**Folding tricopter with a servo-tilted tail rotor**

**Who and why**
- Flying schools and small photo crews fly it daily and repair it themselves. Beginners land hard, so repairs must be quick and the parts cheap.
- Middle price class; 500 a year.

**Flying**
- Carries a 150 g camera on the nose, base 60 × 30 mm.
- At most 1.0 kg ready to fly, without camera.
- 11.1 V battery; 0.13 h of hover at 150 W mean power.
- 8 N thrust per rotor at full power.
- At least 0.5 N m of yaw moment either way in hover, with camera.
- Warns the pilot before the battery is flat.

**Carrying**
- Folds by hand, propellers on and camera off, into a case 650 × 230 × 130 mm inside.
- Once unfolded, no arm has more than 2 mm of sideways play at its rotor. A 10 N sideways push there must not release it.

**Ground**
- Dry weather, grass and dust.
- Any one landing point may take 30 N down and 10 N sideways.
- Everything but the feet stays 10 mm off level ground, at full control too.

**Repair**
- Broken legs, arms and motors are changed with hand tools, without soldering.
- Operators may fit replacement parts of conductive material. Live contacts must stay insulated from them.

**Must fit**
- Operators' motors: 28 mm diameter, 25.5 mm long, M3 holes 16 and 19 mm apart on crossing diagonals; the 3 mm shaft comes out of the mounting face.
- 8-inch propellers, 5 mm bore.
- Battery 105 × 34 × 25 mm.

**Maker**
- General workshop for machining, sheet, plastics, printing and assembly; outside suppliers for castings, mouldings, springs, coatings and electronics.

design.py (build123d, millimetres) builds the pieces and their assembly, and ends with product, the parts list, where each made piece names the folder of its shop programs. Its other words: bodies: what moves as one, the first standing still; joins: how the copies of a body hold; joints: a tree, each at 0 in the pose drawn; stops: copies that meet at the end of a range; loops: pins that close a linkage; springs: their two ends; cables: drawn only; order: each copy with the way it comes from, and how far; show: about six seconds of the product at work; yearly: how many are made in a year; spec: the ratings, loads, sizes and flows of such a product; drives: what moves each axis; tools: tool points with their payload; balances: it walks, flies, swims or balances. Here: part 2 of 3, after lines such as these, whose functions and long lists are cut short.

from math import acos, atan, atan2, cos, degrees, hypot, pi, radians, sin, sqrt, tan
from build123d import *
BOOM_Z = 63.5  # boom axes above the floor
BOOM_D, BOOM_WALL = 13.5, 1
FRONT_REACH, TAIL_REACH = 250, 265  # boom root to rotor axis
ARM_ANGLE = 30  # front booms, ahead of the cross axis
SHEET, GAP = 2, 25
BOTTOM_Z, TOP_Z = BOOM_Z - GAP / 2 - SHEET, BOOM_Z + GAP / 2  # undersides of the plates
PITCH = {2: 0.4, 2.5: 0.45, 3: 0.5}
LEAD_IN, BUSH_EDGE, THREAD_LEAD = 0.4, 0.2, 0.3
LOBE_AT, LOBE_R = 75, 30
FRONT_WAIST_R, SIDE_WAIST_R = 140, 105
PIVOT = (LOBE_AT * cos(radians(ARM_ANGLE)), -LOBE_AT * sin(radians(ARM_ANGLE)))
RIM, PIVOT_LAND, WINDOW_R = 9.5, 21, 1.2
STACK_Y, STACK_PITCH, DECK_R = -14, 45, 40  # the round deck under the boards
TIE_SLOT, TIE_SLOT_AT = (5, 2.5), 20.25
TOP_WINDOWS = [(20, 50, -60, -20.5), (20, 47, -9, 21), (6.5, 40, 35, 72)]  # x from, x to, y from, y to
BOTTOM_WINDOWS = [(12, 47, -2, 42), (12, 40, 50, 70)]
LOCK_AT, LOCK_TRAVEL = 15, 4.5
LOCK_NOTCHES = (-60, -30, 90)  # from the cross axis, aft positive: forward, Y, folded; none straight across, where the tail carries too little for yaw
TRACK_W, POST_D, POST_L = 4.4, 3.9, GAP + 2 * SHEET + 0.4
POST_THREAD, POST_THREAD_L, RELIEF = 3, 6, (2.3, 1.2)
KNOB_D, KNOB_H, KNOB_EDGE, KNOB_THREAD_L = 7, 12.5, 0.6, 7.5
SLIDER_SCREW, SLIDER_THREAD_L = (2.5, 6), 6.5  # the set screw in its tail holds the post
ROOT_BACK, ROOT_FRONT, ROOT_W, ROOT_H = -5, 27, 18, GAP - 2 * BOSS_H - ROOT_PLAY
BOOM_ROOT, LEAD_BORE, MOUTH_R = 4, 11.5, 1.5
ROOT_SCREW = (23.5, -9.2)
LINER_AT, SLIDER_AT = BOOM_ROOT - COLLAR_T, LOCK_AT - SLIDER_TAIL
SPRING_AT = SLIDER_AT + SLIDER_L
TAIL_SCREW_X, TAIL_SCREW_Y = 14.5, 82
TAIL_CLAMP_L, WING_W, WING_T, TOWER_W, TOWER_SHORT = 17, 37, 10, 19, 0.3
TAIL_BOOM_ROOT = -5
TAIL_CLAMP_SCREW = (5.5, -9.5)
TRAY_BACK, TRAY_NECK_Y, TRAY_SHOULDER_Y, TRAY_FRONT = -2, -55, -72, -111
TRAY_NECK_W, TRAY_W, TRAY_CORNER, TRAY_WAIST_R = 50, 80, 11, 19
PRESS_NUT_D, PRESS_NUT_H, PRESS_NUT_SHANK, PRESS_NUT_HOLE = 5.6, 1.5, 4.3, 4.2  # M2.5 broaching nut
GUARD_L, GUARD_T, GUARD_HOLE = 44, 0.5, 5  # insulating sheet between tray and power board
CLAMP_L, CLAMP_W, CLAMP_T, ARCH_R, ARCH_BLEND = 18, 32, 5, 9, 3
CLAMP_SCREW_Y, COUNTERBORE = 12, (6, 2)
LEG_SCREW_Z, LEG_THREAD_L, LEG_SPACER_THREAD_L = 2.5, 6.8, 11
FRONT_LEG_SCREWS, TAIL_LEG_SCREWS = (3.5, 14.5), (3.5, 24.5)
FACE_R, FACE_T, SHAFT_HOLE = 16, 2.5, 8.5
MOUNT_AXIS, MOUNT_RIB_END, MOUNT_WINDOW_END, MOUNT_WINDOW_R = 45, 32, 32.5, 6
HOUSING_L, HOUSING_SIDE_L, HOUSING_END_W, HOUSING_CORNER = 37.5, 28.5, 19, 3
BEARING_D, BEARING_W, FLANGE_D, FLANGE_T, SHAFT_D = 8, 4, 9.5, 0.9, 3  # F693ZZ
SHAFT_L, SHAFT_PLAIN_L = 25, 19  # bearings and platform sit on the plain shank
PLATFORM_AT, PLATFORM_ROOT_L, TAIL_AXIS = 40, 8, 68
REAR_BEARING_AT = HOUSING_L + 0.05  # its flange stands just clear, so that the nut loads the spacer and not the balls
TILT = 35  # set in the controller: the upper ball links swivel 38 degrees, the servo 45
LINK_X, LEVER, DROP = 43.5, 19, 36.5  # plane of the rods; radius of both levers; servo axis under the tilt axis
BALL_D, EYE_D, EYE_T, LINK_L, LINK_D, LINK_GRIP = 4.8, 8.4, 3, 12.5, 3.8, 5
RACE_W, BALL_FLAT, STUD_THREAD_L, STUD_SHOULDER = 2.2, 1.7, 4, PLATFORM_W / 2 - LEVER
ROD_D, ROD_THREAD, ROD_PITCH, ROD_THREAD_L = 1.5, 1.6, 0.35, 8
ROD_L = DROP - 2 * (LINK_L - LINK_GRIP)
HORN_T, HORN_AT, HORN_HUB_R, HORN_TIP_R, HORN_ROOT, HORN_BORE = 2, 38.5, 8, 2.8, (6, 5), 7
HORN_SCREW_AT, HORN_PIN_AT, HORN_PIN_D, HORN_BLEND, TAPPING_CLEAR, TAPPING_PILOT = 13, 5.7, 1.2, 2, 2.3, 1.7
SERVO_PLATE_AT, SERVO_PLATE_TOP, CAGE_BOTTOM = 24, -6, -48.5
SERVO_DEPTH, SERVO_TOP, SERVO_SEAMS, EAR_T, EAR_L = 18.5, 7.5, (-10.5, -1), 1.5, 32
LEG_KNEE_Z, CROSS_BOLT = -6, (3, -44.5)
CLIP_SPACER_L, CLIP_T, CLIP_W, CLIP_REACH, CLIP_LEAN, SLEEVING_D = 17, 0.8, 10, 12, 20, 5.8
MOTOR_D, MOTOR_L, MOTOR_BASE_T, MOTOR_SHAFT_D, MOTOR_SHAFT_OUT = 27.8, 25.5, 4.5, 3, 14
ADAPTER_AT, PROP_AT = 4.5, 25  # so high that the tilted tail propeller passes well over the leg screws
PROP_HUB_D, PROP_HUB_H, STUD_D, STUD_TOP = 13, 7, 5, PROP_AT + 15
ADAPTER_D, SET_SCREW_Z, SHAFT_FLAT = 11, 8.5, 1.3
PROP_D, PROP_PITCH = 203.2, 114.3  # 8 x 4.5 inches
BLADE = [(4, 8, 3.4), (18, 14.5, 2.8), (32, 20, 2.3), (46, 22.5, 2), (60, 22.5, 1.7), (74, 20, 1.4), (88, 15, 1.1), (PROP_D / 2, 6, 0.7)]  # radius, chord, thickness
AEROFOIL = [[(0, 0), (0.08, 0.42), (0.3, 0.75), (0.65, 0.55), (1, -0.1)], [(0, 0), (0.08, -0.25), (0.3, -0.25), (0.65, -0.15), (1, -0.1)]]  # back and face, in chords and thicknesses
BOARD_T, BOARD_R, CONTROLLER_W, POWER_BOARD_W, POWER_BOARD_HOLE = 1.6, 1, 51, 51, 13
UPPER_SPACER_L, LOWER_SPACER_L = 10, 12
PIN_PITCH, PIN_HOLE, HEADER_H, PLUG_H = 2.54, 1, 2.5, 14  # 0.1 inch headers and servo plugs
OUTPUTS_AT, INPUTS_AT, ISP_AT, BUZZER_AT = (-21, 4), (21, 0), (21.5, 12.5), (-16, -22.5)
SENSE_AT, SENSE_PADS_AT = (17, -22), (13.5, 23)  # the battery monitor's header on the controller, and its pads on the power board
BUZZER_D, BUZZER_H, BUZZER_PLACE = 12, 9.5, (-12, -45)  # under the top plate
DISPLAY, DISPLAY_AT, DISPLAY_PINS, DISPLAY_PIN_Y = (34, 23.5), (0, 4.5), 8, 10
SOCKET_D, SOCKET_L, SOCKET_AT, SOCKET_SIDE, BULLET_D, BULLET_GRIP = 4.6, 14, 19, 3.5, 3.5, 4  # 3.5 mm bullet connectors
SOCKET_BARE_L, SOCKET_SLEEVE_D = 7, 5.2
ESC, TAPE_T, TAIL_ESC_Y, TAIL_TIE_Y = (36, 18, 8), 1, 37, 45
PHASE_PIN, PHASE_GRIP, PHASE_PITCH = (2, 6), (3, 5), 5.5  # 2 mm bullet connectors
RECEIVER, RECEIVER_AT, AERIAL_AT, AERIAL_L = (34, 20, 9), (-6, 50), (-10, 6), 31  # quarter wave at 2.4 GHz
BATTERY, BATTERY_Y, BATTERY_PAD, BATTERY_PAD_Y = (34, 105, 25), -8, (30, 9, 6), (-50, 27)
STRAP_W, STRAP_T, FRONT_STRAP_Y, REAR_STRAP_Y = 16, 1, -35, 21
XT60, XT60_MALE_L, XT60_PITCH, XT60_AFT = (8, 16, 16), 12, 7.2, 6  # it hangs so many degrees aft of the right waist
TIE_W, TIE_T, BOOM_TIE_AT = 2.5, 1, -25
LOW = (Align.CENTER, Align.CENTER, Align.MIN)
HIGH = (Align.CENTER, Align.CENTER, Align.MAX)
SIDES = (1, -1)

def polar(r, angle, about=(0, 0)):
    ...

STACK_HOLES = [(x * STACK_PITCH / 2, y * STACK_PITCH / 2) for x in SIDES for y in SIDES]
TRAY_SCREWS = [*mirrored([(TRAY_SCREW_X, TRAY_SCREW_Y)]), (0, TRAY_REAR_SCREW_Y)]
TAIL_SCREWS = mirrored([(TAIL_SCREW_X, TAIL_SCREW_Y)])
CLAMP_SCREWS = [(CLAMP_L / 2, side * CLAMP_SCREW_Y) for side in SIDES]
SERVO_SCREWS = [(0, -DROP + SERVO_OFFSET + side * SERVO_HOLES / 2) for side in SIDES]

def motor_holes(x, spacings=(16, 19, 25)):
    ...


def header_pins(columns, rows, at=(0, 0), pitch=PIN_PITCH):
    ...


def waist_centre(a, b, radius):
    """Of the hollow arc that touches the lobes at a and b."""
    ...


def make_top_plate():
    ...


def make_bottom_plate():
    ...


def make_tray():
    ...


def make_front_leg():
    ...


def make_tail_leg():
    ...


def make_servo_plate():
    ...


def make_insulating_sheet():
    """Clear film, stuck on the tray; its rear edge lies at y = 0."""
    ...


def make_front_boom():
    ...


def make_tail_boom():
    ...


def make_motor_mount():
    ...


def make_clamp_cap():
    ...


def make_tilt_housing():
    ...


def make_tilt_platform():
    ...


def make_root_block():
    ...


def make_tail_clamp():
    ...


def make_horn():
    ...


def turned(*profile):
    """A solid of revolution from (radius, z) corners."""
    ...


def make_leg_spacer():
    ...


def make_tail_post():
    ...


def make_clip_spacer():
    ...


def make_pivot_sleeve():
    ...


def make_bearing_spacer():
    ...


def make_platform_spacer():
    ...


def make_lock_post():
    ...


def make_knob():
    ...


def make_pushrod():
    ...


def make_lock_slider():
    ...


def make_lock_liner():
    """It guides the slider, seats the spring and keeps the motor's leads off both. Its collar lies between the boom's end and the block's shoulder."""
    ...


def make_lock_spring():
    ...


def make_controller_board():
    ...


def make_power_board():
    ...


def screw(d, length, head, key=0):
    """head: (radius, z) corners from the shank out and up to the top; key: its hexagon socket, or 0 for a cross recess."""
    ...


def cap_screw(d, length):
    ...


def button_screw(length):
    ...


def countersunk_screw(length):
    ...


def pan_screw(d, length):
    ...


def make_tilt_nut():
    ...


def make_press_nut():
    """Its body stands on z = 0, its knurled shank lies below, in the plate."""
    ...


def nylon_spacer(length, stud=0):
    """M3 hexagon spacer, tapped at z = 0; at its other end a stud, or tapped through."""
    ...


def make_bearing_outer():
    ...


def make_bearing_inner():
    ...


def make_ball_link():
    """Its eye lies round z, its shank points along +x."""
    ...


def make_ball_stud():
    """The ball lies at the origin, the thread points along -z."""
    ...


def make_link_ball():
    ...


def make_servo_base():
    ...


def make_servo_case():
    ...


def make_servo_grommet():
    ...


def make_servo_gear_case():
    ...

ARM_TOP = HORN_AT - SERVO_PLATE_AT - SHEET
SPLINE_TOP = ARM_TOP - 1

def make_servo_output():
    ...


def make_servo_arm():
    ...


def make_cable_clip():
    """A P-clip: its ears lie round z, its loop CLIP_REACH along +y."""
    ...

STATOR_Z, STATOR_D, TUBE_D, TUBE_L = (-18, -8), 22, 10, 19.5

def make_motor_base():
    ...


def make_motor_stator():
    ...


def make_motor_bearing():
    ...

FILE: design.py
def make_motor_bell():
    r, rim, spoke, face = MOTOR_D / 2, -21.5, -20.5, 1 - MOTOR_L
    with BuildPart() as bell:
        with BuildSketch(Plane.XY.offset(spoke)):
            for angle in (30, 150, 270):
                Polygon(polar(2.5, angle - 90), polar(r + 2, angle - 25), polar(r + 2, angle + 25), polar(2.5, angle + 90), align=None)
        extrude(amount=face - spoke)
        add(turned((0, spoke), (r, spoke), (r, face + 2), (r - 2.2, face), (0, face)), mode=Mode.INTERSECT)
        with Locations((0, 0, face)):
            with PolarLocations(r, 3, 30), Locations((0, 0, 1)):
                Box(8, 3, 2, mode=Mode.SUBTRACT)
            with PolarLocations(r - 4, 3, 30):
                Hole(3 / 2)
            with PolarLocations(6.3, 3, 30):
                Hole(2.5 / 2)
        can = -MOTOR_BASE_T - 0.6
        add(turned((r - 1, can), (r, can), (r, rim), (r - 2.2, rim), (r - 2.2, spoke), (r - 1, spoke)))
        with Locations((0, 0, sum(STATOR_Z) / 2)), PolarLocations(r - 1.7, 14):
            Box(1.8, 4, 11)  # magnets
        shaft = MOTOR_SHAFT_D / 2
        clip = [(shaft, 0.05), (3, 0.05), (3, 0.65), (shaft, 0.65)]  # circlip and brass washer
        seam = [(shaft - 0.3, -MOTOR_L), (shaft, 0.3 - MOTOR_L), (shaft + 0.1, -MOTOR_L)]  # round the shaft's end
        add(turned((0, -MOTOR_L), *seam, (3.7, -MOTOR_L), (4, 0.3 - MOTOR_L), (4, spoke), (2.2, spoke), (2.2, -TUBE_L - 0.05), (shaft, -TUBE_L - 0.05), *clip, (shaft, MOTOR_SHAFT_OUT), (0, MOTOR_SHAFT_OUT)))
        with Locations((0, 0, SET_SCREW_Z)), PolarLocations(SHAFT_FLAT + 1, 2, 90):
            Box(2, MOTOR_SHAFT_D, 4, mode=Mode.SUBTRACT)
    return bell.part


def make_prop_adapter():
    shaft, stud, body = MOTOR_SHAFT_D / 2, STUD_D / 2, ADAPTER_D / 2
    with BuildPart() as adapter:
        add(turned((shaft, ADAPTER_AT), (body - 0.5, ADAPTER_AT), (body, ADAPTER_AT + 0.5), (body, SET_SCREW_Z + 3), (3.5, SET_SCREW_Z + 5), (3.5, PROP_AT - 4), (6, PROP_AT - 2), (6, PROP_AT),
                   (stud, PROP_AT), (stud, STUD_TOP), (0, STUD_TOP), (0, MOTOR_SHAFT_OUT), (shaft, MOTOR_SHAFT_OUT)))
        with Locations(Plane.XZ), Locations((0, SET_SCREW_Z)):
            Hole(3 / 2)
    return adapter.part


def grub_screw(d, length):
    return screw(d, length, [(d / 2, 0)], {2.5: 1.3, 3: 1.5}[d])  # ISO 4026


def make_prop_nut():
    with BuildPart() as nut:
        with BuildSketch(Plane.XZ):
            with BuildLine():
                Polyline((0, 14), (0, 9), (STUD_D / 2, 9), (STUD_D / 2, 0), (6, 0), (6, 3))
                RadiusArc((6, 3), (0, 14), -13.2)
            make_face()
        revolve(axis=Axis.Z)
        with Locations(Plane.XZ), Locations((0, 10.7)):
            Hole(1)
    return nut.part


def propeller(hand):
    """hand 1 lifts when it turns anticlockwise, seen from above."""
    sections = []
    for r, chord, thick in BLADE:
        angle = min(degrees(atan(PROP_PITCH / (2 * pi * r))), 30)
        plane = Plane.YZ.offset(r) * Pos(0, PROP_HUB_H / 2) * Rot(0, 0, hand * angle)
        with BuildSketch(plane) as section:
            with BuildLine():
                for surface in AEROFOIL:
                    Spline([(hand * chord * (0.5 - u), thick * v) for u, v in surface])
            make_face()
        sections.append(section.sketch)
    with BuildPart() as prop:
        Cylinder(PROP_HUB_D / 2, PROP_HUB_H, align=LOW)
        blade = loft(sections, mode=Mode.PRIVATE)
        with PolarLocations(0, 2):
            add(blade)
        Hole(STUD_D / 2 + 0.02)
    return prop.part


def make_header(columns, rows):
    with BuildPart() as header:
        Box(columns * PIN_PITCH, rows * PIN_PITCH, HEADER_H, align=LOW)
        with BuildSketch(Plane.XY.offset(-3)), Locations(*header_pins(columns, rows)):
            Rectangle(0.64, 0.64)
        extrude(amount=3 + HEADER_H + 6)
    return header.part


def make_signal_plug(pins):
    with BuildPart() as plug:
        Box(pins * PIN_PITCH, PIN_PITCH - 0.1, PLUG_H, align=LOW)
        chamfer(plug.edges().filter_by(Axis.Z).group_by(Axis.Y)[0], 0.6)  # keyed
        with Locations(*header_pins(pins, 1)):
            Box(0.6, 0.6, 7, align=LOW, mode=Mode.SUBTRACT)
    return plug.part


def make_buzzer():
    with BuildPart() as buzzer:
        Cylinder(BUZZER_D / 2, BUZZER_H, align=LOW)
        chamfer(buzzer.edges().group_by(Axis.Z)[-1], LEAD_IN)
        with Locations((0, 0, BUZZER_H)):
            Hole(1, 2)
    return buzzer.part


DISPLAY_LIFT, BACKLIGHT_T = 2, 2


def make_display_backlight():
    width, length = DISPLAY
    with BuildPart() as backlight:
        with Locations((0, 0, DISPLAY_LIFT)):
            Box(width, length, BACKLIGHT_T + 1, align=LOW)
            with Locations((0, 0, BACKLIGHT_T)):
                Box(width - 2, length - 2, 1, align=LOW, mode=Mode.SUBTRACT)
        with GridLocations(width - 1.5, 0, 2, 1):
            Box(1.5, length, DISPLAY_LIFT, align=LOW)
        with Locations(*[(x, y, -3) for x, y in header_pins(DISPLAY_PINS, 1, (0, DISPLAY_PIN_Y))]):
            Cylinder(0.35, 3 + DISPLAY_LIFT, align=LOW)
    return backlight.part


def make_display_glass():
    width, length = DISPLAY
    with BuildPart() as glass:
        with Locations((0, 0, DISPLAY_LIFT + BACKLIGHT_T)):
            Box(width - 2, length - 2, 0.9, align=LOW)
            with Locations((0, -1.75)):
                Box(width - 2, length - 5.5, 1.8, align=LOW)
    return glass.part


def make_bullet_socket():
    sleeve = [(SOCKET_D / 2, SOCKET_BARE_L), (SOCKET_SLEEVE_D / 2, SOCKET_BARE_L), (SOCKET_SLEEVE_D / 2, SOCKET_L)]
    return turned((0, 0), (SOCKET_D / 2, 0), *sleeve, (BULLET_D / 2, SOCKET_L), (BULLET_D / 2, SOCKET_L - 8), (0, SOCKET_L - 8))


def bullet_plug(pin, grip):
    """pin, grip: diameter and length; the pin points along -z."""
    r, length = pin[0] / 2, pin[1]
    return turned((0, -length), (0.65 * r, -length), (r, 1 - length), (r, 0), (grip[0] / 2, 0), (grip[0] / 2, grip[1]), (0, grip[1]))


def pack(size, r=0):
    """A shrink-wrapped or cased unit, a pad or a piece of tape, standing on z = 0."""
    with BuildPart() as piece:
        Box(*size, align=LOW)
        if r:
            fillet(piece.edges(), r)
    return piece.part


ESC_END, ESC_MID = ESC[0] / 2, ESC[2] / 2
PHASE_SOCKETS = [Plane((ESC_END, row * PHASE_PITCH, ESC_MID), z_dir=(1, 0, 0)).location for row in (-1, 0, 1)]
CHANNELS = [Plane((RECEIVER[0] / 2, y, RECEIVER[2] / 2), x_dir=(0, 0, 1), z_dir=(1, 0, 0)).location for _, y in header_pins(1, 4)]


def make_speed_controller():
    """The motor's sockets lie at its +x end."""
    with BuildPart() as esc:
        add(pack(ESC, 1.5))
        with Locations(*PHASE_SOCKETS):
            Cylinder(PHASE_PIN[0] / 2, PHASE_PIN[1] + 0.5, align=HIGH, mode=Mode.SUBTRACT)
    return esc.part


def make_receiver():
    with BuildPart() as receiver:
        add(pack(RECEIVER, 0.6))
        with Locations(AERIAL_AT):
            Cylinder(0.6, AERIAL_L, align=HIGH)
        with Locations(*CHANNELS), Locations(*header_pins(3, 1)):
            Box(0.64, 0.64, 6, align=LOW)
    return receiver.part


def make_xt60(male):
    """Half of the battery plug; the halves meet at y = 0."""
    width, length, height = XT60
    with BuildPart() as plug:
        Box(width, XT60_MALE_L if male else length, height, align=(Align.CENTER, Align.MAX if male else Align.MIN, Align.CENTER))
        chamfer(plug.edges().filter_by(Axis.Y).group_by(Axis.Z)[0], 2)  # keyed
        with Locations(Plane.XZ), GridLocations(0, XT60_PITCH, 1, 2):
            Cylinder(BULLET_D / 2, 7, align=HIGH, mode=Mode.ADD if male else Mode.SUBTRACT)
    return plug.part


def band(corners, width, thick, lock=None):
    """A strap or cable tie drawn tight round the corners, in the xy plane."""
    with BuildPart() as strap:
        with BuildSketch():
            inside = Polygon(*corners, align=None)
            offset(amount=thick)
            add(inside, mode=Mode.SUBTRACT)
        extrude(amount=width / 2, both=True)
        if lock:
            with Locations(lock):
                Box(4, 3, width + 1.5, align=(Align.CENTER, Align.MAX, Align.CENTER))
    return strap.part


BATTERY_TOP = BOTTOM_Z - BATTERY_PAD[2]
BATTERY_MID = BATTERY_TOP - BATTERY[2] / 2
ESC_BOTTOM = TOP_Z - TAPE_T - ESC[2]


def loop_round(*corners):
    """A symmetric loop from its right half, bottom to top."""
    return [*corners, *[(-x, z) for x, z in corners[::-1]]]


def battery_strap(half, underside, thick=SHEET):
    """Round the battery and a strip of sheet above it."""
    side = BATTERY[0] / 2
    upper = [(half, underside)] if half > side else [(side, BATTERY_TOP)]
    return band(loop_round((side, BATTERY_TOP - BATTERY[2]), *upper, (half, underside + thick)), STRAP_W, STRAP_T)


def make_esc_tie():
    half = TIE_SLOT_AT - TIE_SLOT[1] / 2
    return band(loop_round((half, ESC_BOTTOM), (half, TOP_Z + SHEET)), TIE_W, TIE_T, (0, ESC_BOTTOM))


def make_tail_esc_tie():
    half = ESC[1] / 2
    return band(loop_round((half, ESC_BOTTOM), (half, ESC_BOTTOM + ESC[2]), (TOP_WINDOWS[-1][0], TOP_Z + SHEET)), TIE_W, TIE_T, (0, ESC_BOTTOM))


def make_plug_tie():
    width, _, height = XT60
    low, half = -height / 2, RIM / 2 + 0.05
    return band(loop_round((width / 2, low), (half, height / 2), (half, height / 2 + SHEET)), TIE_W, TIE_T, (0, low))


SLEEVING_Z = -(BOOM_D + SLEEVING_D) / 2 - 0.1


def make_boom_tie():
    with BuildPart() as tie:
        with BuildSketch():
            with BuildLine():
                r, small = BOOM_D / 2, SLEEVING_D / 2 + 0.1
                lean = degrees(acos((r - small) / -SLEEVING_Z)) - 90
                upper, lower = polar(r, lean), polar(small, lean, (0, SLEEVING_Z))
                ThreePointArc(upper, (0, r), (-upper[0], upper[1]))
                ThreePointArc(lower, (0, SLEEVING_Z - small), (-lower[0], lower[1]))
                Line(upper, lower)
                Line((-upper[0], upper[1]), (-lower[0], lower[1]))
            inside = make_face()
            offset(amount=TIE_T)
            add(inside, mode=Mode.SUBTRACT)
        extrude(amount=TIE_W / 2, both=True)
        with Locations((0, SLEEVING_Z - small)):
            Box(4, 3, TIE_W + 1.5, align=(Align.CENTER, Align.MAX, Align.CENTER))
    return tie.part


# ======== Places; lists run right (+x), left, tail

FLIP = Rot(180, 0, 0)
ARMS = [Pos(side * PIVOT[0], PIVOT[1], BOOM_Z) * Rot(0, 0, 270 + side * (90 - ARM_ANGLE)) for side in SIDES]
TAIL_ROOT = Pos(0, TAIL_SCREW_Y, BOOM_Z) * Rot(0, 0, 90)
MOUNTS = [arm * Pos(BOOM_ROOT + FRONT_REACH - MOUNT_AXIS, 0) for arm in ARMS]
TAIL = TAIL_ROOT * Pos(TAIL_BOOM_ROOT + TAIL_REACH - TAIL_AXIS, 0)
CLAMPS = [*MOUNTS, TAIL]
ROTORS = [*(mount * Pos(MOUNT_AXIS, 0) for mount in MOUNTS), TAIL * Pos(TAIL_AXIS, 0)]
MOTORS = [*(rotor * Rot(0, 0, 180) for rotor in ROTORS[:2]), ROTORS[2]]
SERVO = TAIL * Plane((SERVO_PLATE_AT + SHEET, 0, -DROP), x_dir=(0, 0, 1), z_dir=(1, 0, 0)).location
CONTROLLER = Pos(0, STACK_Y, TOP_Z + SHEET + UPPER_SPACER_L)
ON_CONTROLLER = CONTROLLER * Pos(0, 0, BOARD_T)
POWER_BOARD = Pos(0, STACK_Y, TOP_Z - LOWER_SPACER_L) * FLIP
ESCS = [*(Pos(0, STACK_Y - side * (ESC[1] / 2 + 0.5), ESC_BOTTOM) * Rot(0, 0, 90 - side * 90) for side in SIDES), Pos(0, TAIL_ESC_Y, ESC_BOTTOM) * Rot(0, 0, 90)]
ON_RECEIVER = Pos(*RECEIVER_AT, BOTTOM_Z + SHEET + TAPE_T)
PLUG_TIE = Pos(waist_centre(PIVOT, (0, LOBE_AT), SIDE_WAIST_R)) * Rot(0, 0, ARM_ANGLE - XT60_AFT) * Pos(-SIDE_WAIST_R - RIM / 2, 0, BOTTOM_Z - XT60[2] / 2)
XT60_PLACE = PLUG_TIE * Pos(0, XT60_MALE_L / 2)
OUTPUT_ROWS, INPUT_ROWS = header_pins(1, 8, OUTPUTS_AT)[:4], header_pins(1, 5, INPUTS_AT)[:4]
MONITOR_HEADERS = [ON_CONTROLLER * Pos(BUZZER_AT), ON_CONTROLLER * Pos(SENSE_AT) * Rot(0, 0, 90)]
BUZZER = Pos(*BUZZER_PLACE, TOP_Z) * FLIP
SOCKET_ANGLES = (180, 0, 270, 90)  # on the power board: for the right, left and tail controllers, and a spare pair


def along(place, x=0, y=0, z=0):
    """At that point of a boom's frame, with z turned outward along the boom."""
    return place * Pos(x, y, z) * Rot(0, 90, 0)


def beside(place, x, y, z):
    """At that point of a boom's frame, with z turned away from the boom's middle plane."""
    return place * Pos(x, y, z) * Rot(-90 if y > 0 else 90, 0, 0)


def socket_place(angle, side):
    return along(POWER_BOARD * Rot(0, 0, angle), SOCKET_AT, side * SOCKET_SIDE, BOARD_T + SOCKET_D / 2)


def leg_places(clamp):
    return [clamp * Pos(0, y, 0) * Rot(90, 0, 0) for y in (CLAMP_W / 2 + SHEET, -CLAMP_W / 2)]


LEG_OUT = CLAMP_W / 2 + SHEET
CLIP = beside(TAIL, CROSS_BOLT[0], -LEG_OUT - CLIP_SPACER_L, CROSS_BOLT[1]) * Rot(0, 0, -CLIP_LEAN)
BEARINGS = [along(TAIL, HOUSING_SIDE_L), along(TAIL, REAR_BEARING_AT) * FLIP]
UPPER_BALLS = [beside(TAIL, LINK_X, side * LEVER, 0) for side in SIDES]
LOWER_BALLS = [along(TAIL, LINK_X, side * LEVER, -DROP) for side in SIDES]

if __name__ == "__main__":
    front_leg, tail_leg, front_boom = make_front_leg(), make_tail_leg(), make_front_boom()
    root_block, motor_mount, clamp_cap = make_root_block(), make_motor_mount(), make_clamp_cap()
    leg_spacer, tail_post, pivot_sleeve, pushrod = make_leg_spacer(), make_tail_post(), make_pivot_sleeve(), make_pushrod()
    lock_post, knob, lock_spring, lock_slider, lock_liner = make_lock_post(), make_knob(), make_lock_spring(), make_lock_slider(), make_lock_liner()
    m3x8, m25x5, m25x8, m25x16, press_nut = cap_screw(3, 8), cap_screw(2.5, 5), cap_screw(2.5, 8), cap_screw(2.5, 16), make_press_nut()
    long_button, short_button, motor_screw = button_screw(20), button_screw(8), countersunk_screw(6)
    ball_screw, servo_screw, horn_screw, nylon_screw = pan_screw(2, 8), pan_screw(2.2, 6.5), pan_screw(2.2, 4.5), pan_screw(3, 6)
    outer_ring, inner_ring, ball_link, ball_stud, link_ball = make_bearing_outer(), make_bearing_inner(), make_ball_link(), make_ball_stud(), make_link_ball()
    motor_base, motor_stator, motor_bearing, motor_bell = make_motor_base(), make_motor_stator(), make_motor_bearing(), make_motor_bell()
    prop_adapter, set_screw, prop_nut, normal_prop = make_prop_adapter(), grub_screw(3, 4), make_prop_nut(), propeller(1)
    upper_spacer, lower_spacer = nylon_spacer(UPPER_SPACER_L), nylon_spacer(LOWER_SPACER_L, 6)
    socket, bullet, phase_plug, servo_plug = make_bullet_socket(), bullet_plug((BULLET_D, 7), (SOCKET_D - 0.2, BULLET_GRIP)), bullet_plug(PHASE_PIN, PHASE_GRIP), make_signal_plug(3)
    monitor_header, monitor_plug = make_header(2, 1), make_signal_plug(2)
    esc, tape, battery_pad = make_speed_controller(), pack((ESC[0] - 6, ESC[1] - 4, TAPE_T)), pack(BATTERY_PAD)

    assembly = Compound(children=[
        Pos(0, 0, BOTTOM_Z) * make_bottom_plate(),  # Bottom plate-1
        Pos(0, 0, TOP_Z) * make_top_plate(),  # Top plate-1
        Pos(0, 0, BOTTOM_Z + SHEET) * make_tray(),  # Tray-1
        *[Pos(x, y, BOTTOM_Z + 2 * SHEET) * m25x5 for x, y in TRAY_SCREWS],  # Tray screw with thread lock
        *[Pos(x, y, BOTTOM_Z) * FLIP * press_nut for x, y in TRAY_SCREWS],  # Tray nut
        Pos(0, TRAY_BACK, BOTTOM_Z + 2 * SHEET) * make_insulating_sheet(),  # Insulating sheet-1

        *[arm * root_block for arm in ARMS],  # Root block
        *[arm * Pos(BOOM_ROOT, 0) * front_boom for arm in ARMS],  # Front boom
        *[beside(place, x, width / 2, z) * m25x16 for place, (x, z), width in [*((arm, ROOT_SCREW, ROOT_W) for arm in ARMS), (TAIL_ROOT, TAIL_CLAMP_SCREW, TOWER_W)]],  # Pinch screw with thread lock
        *[arm * pivot_sleeve for arm in ARMS],  # Pivot sleeve
        *[arm * way * Pos(0, 0, GAP / 2 + SHEET) * m25x8 for arm in ARMS for way in (Location(), FLIP)],  # Pivot screw with thread lock
        *[arm * Pos(LOCK_AT, 0) * lock_post for arm in ARMS],  # Lock post
        *[arm * Pos(LOCK_AT, 0) * way * Pos(0, 0, POST_L / 2) * knob for arm in ARMS for way in (Location(), FLIP)],  # Knob
        *[along(arm, LINER_AT) * lock_liner for arm in ARMS],  # Lock liner
        *[along(arm, SLIDER_AT) * lock_slider for arm in ARMS],  # Lock slider
        *[along(arm, LOCK_AT - POST_D / 2 - SLIDER_SCREW[1]) * FLIP * grub_screw(*SLIDER_SCREW) for arm in ARMS],  # Slider screw with thread lock
        *[along(arm, SPRING_AT) * lock_spring for arm in ARMS],  # Lock spring

        TAIL_ROOT * make_tail_clamp(),  # Tail clamp-1
        TAIL_ROOT * Pos(TAIL_BOOM_ROOT, 0) * make_tail_boom(),  # Tail boom-1
        *[Pos(x, y, BOTTOM_Z + SHEET) * tail_post for x, y in TAIL_SCREWS],  # Tail post
        *[Pos(x, y, TOP_Z + SHEET) * long_button for x, y in TAIL_SCREWS],  # Upper tail screw with thread lock
        *[Pos(x, y, BOTTOM_Z) * FLIP * short_button for x, y in TAIL_SCREWS],  # Lower tail screw with thread lock

        *[mount * motor_mount for mount in MOUNTS],  # Motor mount
        TAIL * make_tilt_housing(),  # Tilt housing-1
        *[clamp * FLIP * clamp_cap for clamp in CLAMPS],  # Clamp cap
        *[clamp * Pos(x, y, CLAMP_T - COUNTERBORE[1]) * m3x8 for clamp in CLAMPS for x, y in CLAMP_SCREWS],  # Clamp screw with thread lock
        *[place * front_leg for mount in MOUNTS for place in leg_places(mount)],  # Front leg
        *[place * tail_leg for place in leg_places(TAIL)],  # Tail leg
        *[beside(clamp, x, side * LEG_OUT, LEG_SCREW_Z) * m3x8 for clamp, screws in zip(CLAMPS, (FRONT_LEG_SCREWS, FRONT_LEG_SCREWS, TAIL_LEG_SCREWS)) for side in SIDES for x in screws],  # Leg screw with thread lock
        *[beside(clamp, CROSS_BOLT[0], 0, CROSS_BOLT[1]) * leg_spacer for clamp in CLAMPS],  # Leg spacer
        *[beside(clamp, CROSS_BOLT[0], side * LEG_OUT, CROSS_BOLT[1]) * m3x8 for clamp in CLAMPS for side in SIDES if clamp is not TAIL or side > 0],  # Cross screw with thread lock
        beside(TAIL, CROSS_BOLT[0], -LEG_OUT, CROSS_BOLT[1]) * make_clip_spacer(),  # Clip spacer-1
        CLIP * make_cable_clip(),  # Cable clip-1
        CLIP * Pos(0, 0, 2 * CLIP_T) * cap_screw(3, 30),  # Clip screw with thread lock-1
        TAIL * Plane.YZ.offset(BOOM_TIE_AT).location * make_boom_tie(),  # Boom tie-1

        *[place * outer_ring for place in BEARINGS],  # Tilt bearing outer ring
        *[place * inner_ring for place in BEARINGS],  # Tilt bearing inner ring
        along(TAIL, HOUSING_SIDE_L + BEARING_W - FLANGE_T) * make_bearing_spacer(),  # Bearing spacer-1
        along(TAIL, REAR_BEARING_AT + FLANGE_T) * make_platform_spacer(),  # Platform spacer-1
        along(TAIL, HOUSING_SIDE_L - FLANGE_T) * FLIP * cap_screw(SHAFT_D, SHAFT_L),  # Tilt shaft-1
        along(TAIL, PLATFORM_AT + PLATFORM_ROOT_L) * make_tilt_nut(),  # Tilt nut-1
        TAIL * Pos(PLATFORM_AT, 0) * make_tilt_platform(),  # Tilt platform-1

        TAIL * Plane.YZ.offset(SERVO_PLATE_AT).location * make_servo_plate(),  # Servo plate-1
        SERVO * make_servo_gear_case(),  # Servo gear case-1
        SERVO * make_servo_case(),  # Servo case-1
        SERVO * make_servo_base(),  # Servo base-1

        SERVO * make_servo_grommet(),  # Servo grommet-1
        SERVO * make_servo_output(),  # Servo output-1
        *[along(TAIL, SERVO_PLATE_AT + SHEET + EAR_T, 0, z) * servo_screw for _, z in SERVO_SCREWS],  # Servo screw
        SERVO * make_servo_arm(),  # Servo arm-1
        SERVO * Pos(0, 0, ARM_TOP + 0.8) * pan_screw(2, 5),  # Arm screw-1
        SERVO * Pos(0, 0, ARM_TOP) * Rot(0, 0, 90) * make_horn(),  # Horn-1
        *[along(TAIL, HORN_AT + HORN_T, side * HORN_SCREW_AT, -DROP) * horn_screw for side in SIDES],  # Horn screw
        *[place * ball_stud for place in UPPER_BALLS],  # Ball stud
        *[TAIL * Plane((LINK_X, side * LEVER, 0), x_dir=(0, 0, -1), z_dir=(0, 1, 0)).location * ball_link for side in SIDES],  # Upper link
        *[TAIL * Pos(LINK_X, side * LEVER, -DROP / 2) * pushrod for side in SIDES],  # Pushrod
        *[place * Rot(0, 0, 180) * ball_link for place in LOWER_BALLS],  # Lower link
        *[place * link_ball for place in LOWER_BALLS],  # Link ball
        *[place * Pos(0, 0, BALL_FLAT) * ball_screw for place in LOWER_BALLS],  # Ball screw with thread lock

        *[motor * motor_base for motor in MOTORS],  # Motor base
        *[motor * motor_stator for motor in MOTORS],  # Motor stator
        *[motor * Pos(0, 0, z) * motor_bearing for motor in MOTORS for z in (-4, -TUBE_L)],  # Motor bearing
        *[motor * motor_bell for motor in MOTORS],  # Motor bell
        *[rotor * Pos(x, y, FACE_T) * motor_screw for rotor in ROTORS for x, y in motor_holes(0, (16, 19))],  # Motor screw with thread lock
        ROTORS[0] * prop_adapter,  # Left-hand prop adapter-1
        *[rotor * prop_adapter for rotor in ROTORS[1:]],  # Prop adapter
        *[beside(rotor, 0, side * (SHAFT_FLAT + 4), SET_SCREW_Z) * set_screw for rotor in ROTORS for side in SIDES],  # Set screw with thread lock
        *[ROTORS[k] * Pos(0, 0, PROP_AT) * normal_prop for k in (1, 2)],  # Propeller CCW
        ROTORS[0] * Pos(0, 0, PROP_AT) * propeller(-1),  # Propeller CW-1
        ROTORS[0] * Pos(0, 0, PROP_AT + PROP_HUB_H) * prop_nut,  # Left-hand prop nut-1
        *[rotor * Pos(0, 0, PROP_AT + PROP_HUB_H) * prop_nut for rotor in ROTORS[1:]],  # Prop nut

        *[CONTROLLER * Pos(x, y, -UPPER_SPACER_L) * upper_spacer for x, y in STACK_HOLES],  # Upper spacer
        *[Pos(x, y + STACK_Y, TOP_Z - LOWER_SPACER_L) * lower_spacer for x, y in STACK_HOLES],  # Lower spacer
        *[board * Pos(x, y, BOARD_T) * nylon_screw for board in (CONTROLLER, POWER_BOARD) for x, y in STACK_HOLES],  # Board screw
        CONTROLLER * make_controller_board(),  # Controller board-1
        ON_CONTROLLER * Pos(DISPLAY_AT) * make_display_backlight(),  # Display backlight-1
        ON_CONTROLLER * Pos(DISPLAY_AT) * make_display_glass(),  # Display glass-1
        ON_CONTROLLER * Pos(OUTPUTS_AT) * make_header(3, 8),  # Output header-1
        ON_CONTROLLER * Pos(INPUTS_AT) * make_header(3, 5),  # Input header-1
        *[ON_CONTROLLER * Pos(x, y, HEADER_H) * servo_plug for x, y in OUTPUT_ROWS + INPUT_ROWS],  # Signal plug
        *[place * monitor_header for place in MONITOR_HEADERS],  # Monitor header
        *[place * Pos(0, 0, HEADER_H) * monitor_plug for place in MONITOR_HEADERS],  # Monitor plug
        BUZZER * make_buzzer(),  # Buzzer-1
        *[ON_RECEIVER * channel * servo_plug for channel in CHANNELS],  # Receiver plug
        POWER_BOARD * make_power_board(),  # Power board-1
        *[socket_place(angle, 1) * socket for angle in SOCKET_ANGLES],  # Plus socket
        *[socket_place(angle, -1) * socket for angle in SOCKET_ANGLES],  # Minus socket
        *[socket_place(angle, 1) * Pos(0, 0, SOCKET_L) * bullet for angle in SOCKET_ANGLES[:3]],  # Plus plug
        *[socket_place(angle, -1) * Pos(0, 0, SOCKET_L) * bullet for angle in SOCKET_ANGLES[:3]],  # Minus plug
        *[place * esc for place in ESCS],  # Speed controller
        *[place * hole * phase_plug for place in ESCS for hole in PHASE_SOCKETS],  # Motor plug
        *[place * tape for place in (*(esc_place * Pos(0, 0, ESC[2]) for esc_place in ESCS), Pos(0, RECEIVER_AT[1], BOTTOM_Z + SHEET) * Rot(0, 0, 90))],  # Foam tape
        Pos(0, STACK_Y) * Plane.YZ.location * make_esc_tie(),  # Deck tie-1
        Pos(0, TAIL_TIE_Y) * Plane.XZ.location * make_tail_esc_tie(),  # Spine tie-1
        ON_RECEIVER * make_receiver(),  # Receiver-1
        *[Pos(0, y, BATTERY_TOP) * Rot(0, 0, angle) * battery_pad for y, angle in zip(BATTERY_PAD_Y, (0, 90))],  # Battery pad
        Pos(0, BATTERY_Y, BATTERY_TOP - BATTERY[2]) * pack(BATTERY, 2),  # Battery-1
        XT60_PLACE * make_xt60(True),  # XT60 plug-1
        XT60_PLACE * make_xt60(False),  # XT60 socket-1
        PLUG_TIE * Plane.XZ.location * make_plug_tie(),  # Plug tie-1
        Pos(0, FRONT_STRAP_Y) * Plane.XZ.location * battery_strap(TRAY_NECK_W / 2, BOTTOM_Z + SHEET, SHEET + GUARD_T),  # Front strap-1
        Pos(0, REAR_STRAP_Y) * Plane.XZ.location * battery_strap(BOTTOM_WINDOWS[0][0], BOTTOM_Z),  # Rear strap-1
    ])


# ======== The product


def copies(piece, *numbers):
    return [f"{piece}-{n}" for n in numbers]


def of_station(k, **counts):
    """The copies at boom k (0 right, 1 left, 2 tail) of pieces that have so many at each."""
    return [f"{LOCKED.get(piece, piece.replace('_', ' '))}-{k * count + n + 1}" for piece, count in counts.items() for n in range(count)]


LOCKED = {f"{kind}_screw": f"{kind} screw with thread lock" for kind in ("Tray", "Pivot", "Slider", "Pinch", "Clamp", "Leg", "Cross", "Motor", "Ball", "Set")}


def at(place, x=0, y=0, z=0):
    return [round(v, 3) for v in (place * Pos(x, y, z)).position]


def way(place, x=0, y=0, z=0):
    return [round(v, 5) for v in ((place * Pos(x, y, z)).position - place.position).normalized()]


def thread(male, d, pitch, start, end):
    return {"male": male, "d": d, "pitch": pitch, "from": list(start), "to": list(end)}


def made(folder, material, finish, **more):
    return {"folder": folder, "material": material, "finish": finish, **more}


def bought(name, material, finish, grams, **more):
    return {"bought": name, "material": material, "finish": finish, "grams": grams, **more}


def black(name):
    return {"bought": name, "finish": "blackened steel"}


def put(pieces, place=Location(), toward=(0, 0, 1), travel=30):
    return {"put": pieces, "from": way(place, *toward), "travel": travel}


def tied(piece):
    return {"put": [piece], "in_place": "tied"}


CARBON = "phenolic laminate"
ALLOY, STAINLESS, WIRE, ACETAL, FILM = "aluminium 6061-T6", "stainless steel 303", "stainless steel 304", "acetal (POM)", "PET"
PIN_STEEL = "alloy steel 42CrMo4"  # quenched and tempered bar: a push on an arm's tip loads post and sleeve 17-fold
WEAVE, ANODISED = "#23211f plastic", "#7d8a92 aluminium"
MOTOR = "brushless outrunner motor 28-26, 1200 rpm/V, 11.1 V 17 A 190 W"
SERVO_UNIT = "digital metal-gear micro servo with potentiometer, 5 V, 0.22 N m"
BEARING_UNIT = "flanged ball bearing F693ZZ 3x8x4"
STUD_JOINT, BALL_JOINT = "ball link for M1.6 rod, with 4.8 ball stud", "ball link for M1.6 rod, with 4.8 bored ball"
DISPLAY_UNIT = "graphic LCD module 128 x 64, ST7565, 3.3 V, with backlight"
ARM_BODIES, ROTOR_NAMES = ("right arm", "left arm"), ("right rotor", "left rotor", "tail rotor")
CARRIERS = (*ARM_BODIES, "platform")
PROPS = ("Propeller CW-1", "Propeller CCW-1", "Propeller CCW-2")
ADAPTERS, PROP_NUTS = [(f"Left-hand prop {part}-1", f"Prop {part}-1", f"Prop {part}-2") for part in ("adapter", "nut")]
UP, DOWN, OUT, IN, LEFT, RIGHT = (0, 0, 1), (0, 0, -1), (1, 0, 0), (-1, 0, 0), (0, 1, 0), (0, -1, 0)
WORLD = Location()
LINK_THREAD = [thread(False, ROD_THREAD, ROD_PITCH, (LINK_L, 0, 0), (6, 0, 0))]  # the rod forms it in the nylon, which grips; turning a link sets the rod's length
ADAPTER_THREADS = [thread(True, STUD_D, 0.8, (0, 0, PROP_AT + 4), (0, 0, STUD_TOP)), *[thread(False, 3, 0.5, (0, side * ADAPTER_D / 2, SET_SCREW_Z), (0, side * SHAFT_FLAT, SET_SCREW_Z)) for side in SIDES]]
SPINNER_THREAD = [thread(False, STUD_D, 0.8, (0, 0, 0), (0, 0, 9))]

pieces = {
    "Bottom plate": made("bottom_plate", CARBON, WEAVE),
    "Top plate": made("top_plate", CARBON, WEAVE),
    "Tray": made("tray", CARBON, WEAVE),
    "Front leg": made("front_leg", CARBON, WEAVE),
    "Tail leg": made("tail_leg", CARBON, WEAVE),
    "Servo plate": made("servo_plate", CARBON, WEAVE),
    "Front boom": made("front_boom", CARBON, WEAVE),
    "Tail boom": made("tail_boom", CARBON, WEAVE),
    "Root block": made("root_block", ALLOY, ANODISED),
    "Tail clamp": made("tail_clamp", ALLOY, ANODISED),
    "Motor mount": made("motor_mount", ALLOY, ANODISED),
    "Clamp cap": made("clamp_cap", ALLOY, ANODISED),
    "Tilt housing": made("tilt_housing", ALLOY, ANODISED),
    "Tilt platform": made("tilt_platform", ALLOY, ANODISED),
    "Horn": made("horn", ALLOY, "aluminium"),
    "Leg spacer": made("leg_spacer", ALLOY, ANODISED),
    "Tail post": made("tail_post", ALLOY, ANODISED),
    "Clip spacer": made("clip_spacer", ALLOY, "#3f8f3a aluminium"),
    "Knob": made("knob", ALLOY, "aluminium", threads=[thread(False, POST_THREAD, 0.5, (0, 0, 0), (0, 0, KNOB_THREAD_L))]),
    "Lock post": made("lock_post", PIN_STEEL, "blackened steel", threads=[thread(True, POST_THREAD, 0.5, (0, 0, side * (POST_L / 2 + RELIEF[1])), (0, 0, side * (POST_L / 2 + POST_THREAD_L))) for side in SIDES]),
    "Pivot sleeve": made("pivot_sleeve", PIN_STEEL, "blackened steel"),
    "Lock slider": made("lock_slider", PIN_STEEL, "blackened steel"),
    "Lock liner": made("lock_liner", ACETAL, "black plastic"),
    "Insulating sheet": made("insulating_sheet", FILM, "clear"),
    "Bearing spacer": made("bearing_spacer", STAINLESS, "stainless steel"),
    "Platform spacer": made("platform_spacer", STAINLESS, "stainless steel"),
    "Pushrod": made("pushrod", WIRE, "stainless steel", threads=[thread(True, ROD_THREAD, ROD_PITCH, (0, 0, side * (ROD_L / 2 - ROD_THREAD_L)), (0, 0, side * ROD_L / 2)) for side in SIDES]),
    "Lock spring": made("lock_spring", WIRE, "stainless steel"),
    "Controller board": made("controller_board", "FR4", "green plastic"),
    "Power board": made("power_board", "FR4", "green plastic"),

    "Tray screw with thread lock": black("ISO4762 M2.5x5"),
    "Tray nut": bought("broaching press nut M2.5 for laminate", STAINLESS, "stainless steel", 0.3, threads=[thread(False, 2.5, PITCH[2.5], (0, 0, PRESS_NUT_H), (0, 0, -PRESS_NUT_H))]),
    "Pivot screw with thread lock": black("ISO4762 M2.5x8"),
    "Slider screw with thread lock": black("ISO4026 M2.5x6"),
    "Pinch screw with thread lock": black("ISO4762 M2.5x16"),
    "Upper tail screw with thread lock": {"bought": "ISO7380 M3x20", "finish": "stainless steel"},
    "Lower tail screw with thread lock": {"bought": "ISO7380 M3x8", "finish": "stainless steel"},
    "Clamp screw with thread lock": black("ISO4762 M3x8"),
    "Leg screw with thread lock": black("ISO4762 M3x8"),
    "Cross screw with thread lock": black("ISO4762 M3x8"),
    "Clip screw with thread lock": black("ISO4762 M3x30"),
    "Motor screw with thread lock": {"bought": "ISO10642 M3x6", "finish": "stainless steel"},
    "Ball screw with thread lock": {"bought": "ISO7045 M2x8", "finish": "stainless steel"},
    "Set screw with thread lock": black("ISO4026 M3x4"),
    "Tilt shaft": bought("shoulder screw 3 h8 x 19 with M3 x 6, socket head, class 12.9", PIN_STEEL, "blackened steel", 1.8, threads=[thread(True, SHAFT_D, PITCH[SHAFT_D], (0, 0, -SHAFT_PLAIN_L), (0, 0, -SHAFT_L))]),
    "Tilt nut": {"bought": "ISO10511 M3"},
    "Servo screw": black("TAPPING 2.2x6.5"),
    "Horn screw": {"bought": "TAPPING 2.2x4.5"},
    "Arm screw": black("ISO7045 M2x5"),
    "Board screw": bought("nylon pan head screw M3x6", "PA6", "white plastic", 0.1, threads=[thread(True, 3, 0.5, (0, 0, 0), (0, 0, -6))]),
    "Upper spacer": bought("nylon spacer M3x10, tapped through", "PA6", "white plastic", 0.2, threads=[thread(False, 3, 0.5, (0, 0, 0), (0, 0, UPPER_SPACER_L))]),
    "Lower spacer": bought("nylon spacer M3x12, male-female", "PA6", "white plastic", 0.4, threads=[thread(False, 3, 0.5, (0, 0, 0), (0, 0, 7)), thread(True, 3, 0.5, (0, 0, LOWER_SPACER_L), (0, 0, LOWER_SPACER_L + 6))]),
    "Tilt bearing outer ring": bought(BEARING_UNIT, "bearing steel 100Cr6", "steel", 0.75),
    "Tilt bearing inner ring": bought(BEARING_UNIT, "bearing steel 100Cr6", "steel", 0.2),
    "Ball stud": bought(STUD_JOINT, "stainless steel 304", "stainless steel", 0.8, threads=[thread(True, 2, 0.4, (0, 0, STUD_SHOULDER), (0, 0, STUD_SHOULDER - STUD_THREAD_L))]),
    "Upper link": bought(STUD_JOINT, "PA6", "black plastic", 0.2, threads=LINK_THREAD),
    "Link ball": bought(BALL_JOINT, "stainless steel 304", "stainless steel", 0.4),
    "Lower link": bought(BALL_JOINT, "PA6", "black plastic", 0.2, threads=LINK_THREAD),
    "Servo gear case": bought(SERVO_UNIT, ALLOY, "aluminium", 4.5),
    "Servo case": bought(SERVO_UNIT, ALLOY, "#d8246e aluminium", 5.5),
    "Servo base": bought(SERVO_UNIT, ALLOY, "aluminium", 2.3),
    "Servo grommet": bought(SERVO_UNIT, "rubber", "black rubber", 0.1),
    "Servo output": bought(SERVO_UNIT, "brass C360", "brass", 1, threads=[thread(False, 2, 0.4, (0, 0, SPLINE_TOP), (0, 0, SPLINE_TOP - 4))]),
    "Servo arm": bought("double servo arm, 20-tooth spline", "PA6", "white plastic", 0.5),
    "Motor base": bought(MOTOR, ALLOY, "#3a3a3e aluminium", 8, threads=[thread(False, 3, 0.5, (x, y, 0), (x, y, -MOTOR_BASE_T)) for x, y in motor_holes(0, (16, 19))]),
    "Motor stator": bought(MOTOR, "copper", "copper", 24),
    "Motor bearing": bought(MOTOR, "bearing steel 100Cr6", "steel", 0.8),
    "Motor bell": bought(MOTOR, "steel C45", "#8c8c90 aluminium", 23),
    "Prop adapter": bought("propeller adapter, 3 mm to M5, for two set screws", ALLOY, "aluminium", 4, threads=ADAPTER_THREADS),
    "Left-hand prop adapter": bought("propeller adapter, 3 mm to M5 left-hand, for two set screws", ALLOY, "aluminium", 4, threads=ADAPTER_THREADS),
    "Prop nut": bought("spinner nut M5", ALLOY, "aluminium", 2.3, threads=SPINNER_THREAD),
    "Left-hand prop nut": bought("spinner nut M5 left-hand", ALLOY, "aluminium", 2.3, threads=SPINNER_THREAD),
    "Propeller CCW": bought("propeller 8x4.5", "PA6-GF30", "#4a4d52 plastic", 7),
    "Propeller CW": bought("propeller 8x4.5R, reversed", "PA6-GF30", "#4a4d52 plastic", 7),
    "Display backlight": bought(DISPLAY_UNIT, "PC", "white plastic", 2.5),
    "Display glass": bought(DISPLAY_UNIT, "glass", "#7d7a3c plastic", 3),
    "Output header": bought("pin header 3x8, 2.54 mm, 3 A", "PBT-GF30", "black plastic", 1.6),
    "Input header": bought("pin header 3x5, 2.54 mm, 3 A", "PBT-GF30", "black plastic", 1),
    **{plug: bought("servo plug, 3 pins, 2.54 mm, 3 A", "PBT-GF30", "black plastic", 0.4) for plug in ("Signal plug", "Receiver plug")},
    "Monitor header": bought("pin header 1x2, 2.54 mm, 3 A", "PBT-GF30", "black plastic", 0.15),
    "Monitor plug": bought("crimp plug, 2 pins, 2.54 mm, 3 A", "PBT-GF30", "black plastic", 0.3),
    "Buzzer": bought("buzzer 12 mm with oscillator and leads, 5 V 30 mA, 85 dB", "ABS", "black plastic", 2),
    "Plus socket": bought("bullet socket 3.5 mm, 40 A, sleeved", "brass C360", "red plastic", 1),
    "Minus socket": bought("bullet socket 3.5 mm, 40 A, sleeved", "brass C360", "black plastic", 1),
    "Plus plug": bought("bullet plug 3.5 mm, 40 A, sleeved", "brass C360", "red plastic", 0.8),
    "Minus plug": bought("bullet plug 3.5 mm, 40 A, sleeved", "brass C360", "black plastic", 0.8),
    "Motor plug": bought("bullet plug 2 mm, 25 A, sleeved", "brass C360", "black plastic", 0.3),
    "Speed controller": bought("brushless speed controller (ESC) 11.1 V 20 A with 5 V 2 A BEC and low-voltage cut-off", "PVC", "black plastic", 22),
    "Receiver": bought("radio receiver 2.4 GHz, 4 channels, 5 V", "ABS", "black plastic", 8),
    "Battery": bought("lithium-polymer battery pack 3S 11.1 V 2.2 Ah 30C", "PVC", "#23324f plastic", 185),
    "XT60 plug": bought("XT60 plug, male, 60 A", "PA6", "yellow plastic", 3.3),
    "XT60 socket": bought("XT60 socket, female, 60 A", "PA6", "yellow plastic", 3.7),
    "Foam tape": bought("double-sided foam tape 30 x 14", "foam", "black rubber", 0.1),
    "Battery pad": bought("self-adhesive foam pad 30 x 9 x 6", "foam", "black rubber", 0.3),
    **{strap: bought("hook-and-loop strap 16 x 200", "fabric", "black fabric", 3) for strap in ("Front strap", "Rear strap")},
    "Cable clip": bought("P-clip 6 mm, steel", "steel DC01", "blackened steel", 2.5),
    **{tie: bought("cable tie 2.5 mm", "PA6", "black plastic", 0.3, flexible=True) for tie in ("Deck tie", "Spine tie", "Boom tie", "Plug tie")},
}


def motor(k):
    return of_station(k, Motor_base=1, Motor_stator=1, Motor_bearing=2)


def rod(k):
    return of_station(k, Upper_link=1, Pushrod=1, Lower_link=1)


SERVO_CASE = ["Servo gear case-1", "Servo case-1", "Servo base-1", "Servo grommet-1"]
bodies = {
    "frame": ["Bottom plate-1"],
    **{ARM_BODIES[k]: of_station(k, Root_block=1, Front_boom=1, Pinch_screw=1, Lock_liner=1, Lock_spring=1, Motor_mount=1, Clamp_cap=1, Clamp_screw=2, Front_leg=2, Leg_screw=4, Leg_spacer=1, Cross_screw=2, Motor_screw=4) + motor(k) for k in (0, 1)},
    **{f"{side} lock": of_station(k, Lock_post=1, Lock_slider=1, Slider_screw=1, Knob=2) for k, side in enumerate(("right", "left"))},
    "platform": ["Tilt platform-1", "Tilt shaft-1", "Tilt nut-1", "Bearing spacer-1", "Platform spacer-1", *copies("Tilt bearing inner ring", 1, 2), *copies("Ball stud", 1, 2), *of_station(2, Motor_screw=4), *motor(2)],
    "horn": ["Servo output-1", "Servo arm-1", "Arm screw-1", "Horn-1", *copies("Horn screw", 1, 2), *copies("Link ball", 1, 2), *copies(LOCKED["Ball_screw"], 1, 2)],
    "left rod": rod(0),
    "right rod": rod(1),
    **{ROTOR_NAMES[k]: [*of_station(k, Motor_bell=1, Set_screw=2), ADAPTERS[k], PROPS[k], PROP_NUTS[k]] for k in range(3)},
}

joins = [
    *[[f"Root block-{n}", f"Front boom-{n}", "clamp"] for n in (1, 2)],
    ["Tail clamp-1", "Tail boom-1", "clamp"],
    *[[f"Clamp cap-{n}", boom, "clamp"] for n, boom in enumerate(("Front boom-1", "Front boom-2", "Tail boom-1"), 1)],
    *[[ring, "Tilt housing-1", "press"] for ring in copies("Tilt bearing outer ring", 1, 2)],
    *[[nut, "Bottom plate-1", "press"] for nut in copies("Tray nut", 1, 2, 3)],
    ["Servo arm-1", "Servo output-1", "press"],  # a spline, held on by the arm screw
    *[[f"Knob-{n + 1}", f"Lock post-{n // 2 + 1}", "glue"] for n in range(4)],  # screwed on with removable thread lock
    *[[part, into, "glue"] for part, into in (("Ball stud-1", "Tilt platform-1"), ("Ball stud-2", "Tilt platform-1"), ("Arm screw-1", "Servo output-1"))],  # screwed in with removable thread lock
    *[[part, "Controller board-1", "solder"] for part in ("Display backlight-1", "Output header-1", "Input header-1", *copies("Monitor header", 1, 2))],
    *[[f"{pole} socket-{n}", "Power board-1", "solder"] for pole in ("Plus", "Minus") for n in (1, 2, 3, 4)],
    # The plugs hold by their sprung contacts and pull out by hand
    *[[f"Signal plug-{n}", "Output header-1" if n <= 4 else "Input header-1", "press"] for n in range(1, 9)],
    *[[plug, "Receiver-1", "press"] for plug in copies("Receiver plug", 1, 2, 3, 4)],
    *[[f"Monitor plug-{n}", f"Monitor header-{n}", "press"] for n in (1, 2)],
    *[[f"{pole} plug-{n}", f"{pole} socket-{n}", "press"] for pole in ("Plus", "Minus") for n in (1, 2, 3)],
    *[[plug, f"Speed controller-{k + 1}", "press"] for k in range(3) for plug in of_station(k, Motor_plug=3)],
    ["XT60 plug-1", "XT60 socket-1", "press"],
    *[[f"Foam tape-{n}", part, "glue"] for n in (1, 2, 3) for part in ("Top plate-1", f"Speed controller-{n}")],
    *[[pad, part, "glue"] for pad, part in (("Foam tape-4", "Bottom plate-1"), ("Foam tape-4", "Receiver-1"), ("Battery pad-1", "Bottom plate-1"), ("Battery pad-2", "Bottom plate-1"))],
    ["Insulating sheet-1", "Tray-1", "glue"], ["Buzzer-1", "Top plate-1", "glue"],  # both self-adhesive
    # The cable ties close by a ratchet, the straps by hook and loop
    *[[tie, part, "tie"] for tie, *parts in [("Deck tie-1", "Top plate-1", "Speed controller-1", "Speed controller-2"), ("Spine tie-1", "Top plate-1", "Speed controller-3"), ("Boom tie-1", "Tail boom-1"),
                                             ("Plug tie-1", "Bottom plate-1", "XT60 plug-1"), ("Front strap-1", "Tray-1", "Battery-1"), ("Rear strap-1", "Bottom plate-1", "Battery-1")] for part in parts],
]

SWING = [LOCK_NOTCHES[0] + ARM_ANGLE, LOCK_NOTCHES[-1] + ARM_ANGLE]  # aft is positive on both sides
joints = [
    *[joint for k, side in enumerate(("right", "left")) for joint in (
        {"name": f"{side} swing", "type": "hinge", "on": "frame", "moves": ARM_BODIES[k], "at": at(ARMS[k]), "axis": [0, 0, SIDES[k]], "range": SWING, "after": {f"{side} lock": LOCK_TRAVEL}, "holds_by": [f"Lock post-{k + 1}", "Top plate-1"], "lifted": True},
        {"name": f"{side} lock", "type": "slide", "on": ARM_BODIES[k], "moves": f"{side} lock", "at": at(ARMS[k], LOCK_AT), "axis": way(ARMS[k], 1), "range": [0, LOCK_TRAVEL]})],
    {"name": "servo", "type": "hinge", "on": "frame", "moves": "horn", "at": at(SERVO, z=SERVO_TOP), "axis": [0, 1, 0], "range": [-TILT, TILT]},
    {"name": "tail tilt", "type": "hinge", "on": "frame", "moves": "platform", "at": at(TAIL, (HOUSING_SIDE_L + HOUSING_L) / 2), "axis": [0, 1, 0]},
    *[{"name": f"{side} rod", "type": "ball", "on": "horn", "moves": f"{side} rod", "at": at(LOWER_BALLS[k]), "axis": [0, 1, 0]} for k, side in enumerate(("left", "right"))],
    *[{"name": ROTOR_NAMES[k], "type": "hinge", "on": CARRIERS[k], "moves": ROTOR_NAMES[k], "at": at(ROTORS[k], z=-TUBE_L / 2), "axis": [0, 0, -1 if k == 0 else 1]} for k in range(3)],
]


def motor_steps(k):
    return [put([*motor(k), f"Motor bell-{k + 1}"], toward=DOWN), put(of_station(k, Motor_screw=4))]


def leg_steps(k, leg):
    plates, screws = copies(leg, *((1, 2) if k == 2 else (2 * k + 1, 2 * k + 2))), of_station(k, Leg_screw=4)
    return [put(plates[:1], CLAMPS[k], LEFT), put(screws[:2], CLAMPS[k], LEFT), put([f"Leg spacer-{k + 1}"], CLAMPS[k], RIGHT), put(of_station(k, Cross_screw=2)[:1], CLAMPS[k], LEFT),
            *([put(["@servo"], TAIL, RIGHT, 50)] if k == 2 else []), put(plates[1:], CLAMPS[k], RIGHT), put(screws[2:], CLAMPS[k], RIGHT)]


def lock_group(k):
    return {"group": f"lock {k + 1}", "steps": [{"put": [f"Lock liner-{k + 1}"]}, put([f"Lock spring-{k + 1}"], ARMS[k], IN, 50), put([f"Lock slider-{k + 1}"], ARMS[k], IN)]}


def front_arm(k):
    """The leads are drawn through the empty boom and laid in the liner's flutes. The slider is pushed in through the block's mouth until the post drops through it."""
    arm, n = ARMS[k], k + 1
    return {"group": ARM_BODIES[k], "steps": [
        {"put": [f"Front boom-{n}"]}, put([f"Motor mount-{n}"]), put([f"Clamp cap-{n}"], toward=DOWN), put(of_station(k, Clamp_screw=2)),
        *leg_steps(k, "Front leg"), put(of_station(k, Cross_screw=2)[1:], arm, RIGHT), *motor_steps(k),
        put([f"@lock {n}"], arm, IN, 50), put([f"Root block-{n}"], arm, IN), put([f"Lock post-{n}"], travel=40), put(of_station(k, Slider_screw=1), arm, IN), put(of_station(k, Pinch_screw=1), arm, LEFT)]}


def pushrod_group(k):
    return {"group": f"rod {k + 1}", "steps": [{"put": [f"Pushrod-{k + 1}"]}, put(of_station(k, Upper_link=1, Ball_stud=1), travel=10), put(of_station(k, Lower_link=1, Link_ball=1), toward=DOWN, travel=10)]}


order = [
    {"group": "servo", "steps": [
        {"put": ["Servo plate-1"]}, put([*SERVO_CASE, "Servo output-1"], TAIL, OUT), put(copies("Servo screw", 1, 2), TAIL, OUT),
        put(["Servo arm-1"], TAIL, OUT), put(["Arm screw-1"], TAIL, OUT), put(["Horn-1"], TAIL, OUT), put(copies("Horn screw", 1, 2), TAIL, OUT)]},
    pushrod_group(0), pushrod_group(1),
    {"group": "tail", "steps": [
        {"put": ["Tilt housing-1"]}, put(of_station(0, Tilt_bearing_outer_ring=1, Tilt_bearing_inner_ring=1), TAIL, IN, 40), put(["Tilt shaft-1"], TAIL, IN, 60),
        put(["Bearing spacer-1"], TAIL, OUT), put(of_station(1, Tilt_bearing_outer_ring=1, Tilt_bearing_inner_ring=1), TAIL, OUT), put(["Platform spacer-1"], TAIL, OUT), put(["Tilt platform-1"], TAIL, OUT),
        {**put(["Tilt nut-1"], toward=DOWN), "aside": {"Tilt shaft-1": [0, -5, 0]}},  # the shaft, with all threaded on it, is drawn back, then driven into the nut
        put(["Tail boom-1"], TAIL, IN), put(["Clamp cap-3"], toward=DOWN), put(of_station(2, Clamp_screw=2)),
        *leg_steps(2, "Tail leg"), put(["Clip spacer-1"], TAIL, RIGHT), put(["Cable clip-1"], TAIL, RIGHT), put(["Clip screw with thread lock-1"], TAIL, RIGHT, 40),
        put(["@rod 1"], TAIL, LEFT), put(["@rod 2"], TAIL, RIGHT), put(copies(LOCKED["Ball_screw"], 1, 2), TAIL, OUT),
        *motor_steps(2), put(["Tail clamp-1"], TAIL, IN), put(of_station(2, Pinch_screw=1), TAIL, LEFT), tied("Boom tie-1")]},
    lock_group(0), lock_group(1), front_arm(0), front_arm(1),
    {"group": "controller", "steps": [{"put": ["Controller board-1"]}, put(["Output header-1", "Input header-1", *copies("Monitor header", 1, 2)]), put(["Display backlight-1", "Display glass-1"])]},
    {"group": "power board", "steps": [{"put": ["Power board-1"]}, put([*copies("Plus socket", 1, 2, 3, 4), *copies("Minus socket", 1, 2, 3, 4)], toward=DOWN)]},
    {"group": "floor", "steps": [
        {"put": ["Bottom plate-1"]}, put(copies("Tray nut", 1, 2, 3), toward=DOWN), put(["Tray-1"]), put(copies(LOCKED["Tray_screw"], 1, 2, 3)), put(["Insulating sheet-1"]),
        put(["Foam tape-4"]), put(["Receiver-1"], travel=45), *[put([plug], toward=OUT, travel=10) for plug in copies("Receiver plug", 1, 2, 3, 4)]]},
    # All is built on the upturned top plate. Each boom is fast before the next comes, and stays so when the bottom plate is taken off.
    {"put": ["Top plate-1"]}, put(copies("Foam tape", 1, 2, 3), toward=DOWN), put(copies("Speed controller", 1, 2, 3), toward=DOWN), tied("Deck tie-1"), tied("Spine tie-1"), put(["Buzzer-1"], toward=DOWN),
    put(copies("Upper tail screw with thread lock", 1, 2)), put(["@tail"], toward=DOWN, travel=40), put(copies("Tail post", 1, 2), toward=DOWN),
    *[step for k in (0, 1) for step in (
        put([f"Pivot sleeve-{k + 1}"], toward=DOWN), put(of_station(k, Pivot_screw=2)[:1]), put([f"@{ARM_BODIES[k]}"], toward=DOWN, travel=40), put(of_station(k, Knob=2)[:1]))],
    *[put([plug], ESCS[k], OUT, 8) for k in range(3) for plug in of_station(k, Motor_plug=3)],  # in the open; the rotors' directions are tried now
    put(copies("Lower spacer", 1, 2, 3, 4), toward=DOWN), put(copies("Upper spacer", 1, 2, 3, 4)), put(["@power board"], toward=DOWN), put(copies("Board screw", 5, 6, 7, 8), toward=DOWN),
    *[put([f"Plus plug-{n}", f"Minus plug-{n}"], socket_place(angle, 1), UP, 15) for n, angle in enumerate(SOCKET_ANGLES[:3], 1)],
    put(["@floor"], toward=DOWN, travel=40), put(copies(LOCKED["Pivot_screw"], 2, 4), toward=DOWN), put(copies("Lower tail screw with thread lock", 1, 2), toward=DOWN), put(copies("Knob", 2, 4), toward=DOWN),
    put(["@controller"]), put(copies("Board screw", 1, 2, 3, 4)), put(copies("Signal plug", 1, 3, 5, 7)), put(copies("Signal plug", 2, 4, 6, 8)), put(copies("Monitor plug", 1, 2)),
    put(list(ADAPTERS)), *[put([name], ROTORS[k], side, 10) for k in range(3) for name, side in zip(of_station(k, Set_screw=2), (LEFT, RIGHT))],
    put(list(PROPS)), put(list(PROP_NUTS)),
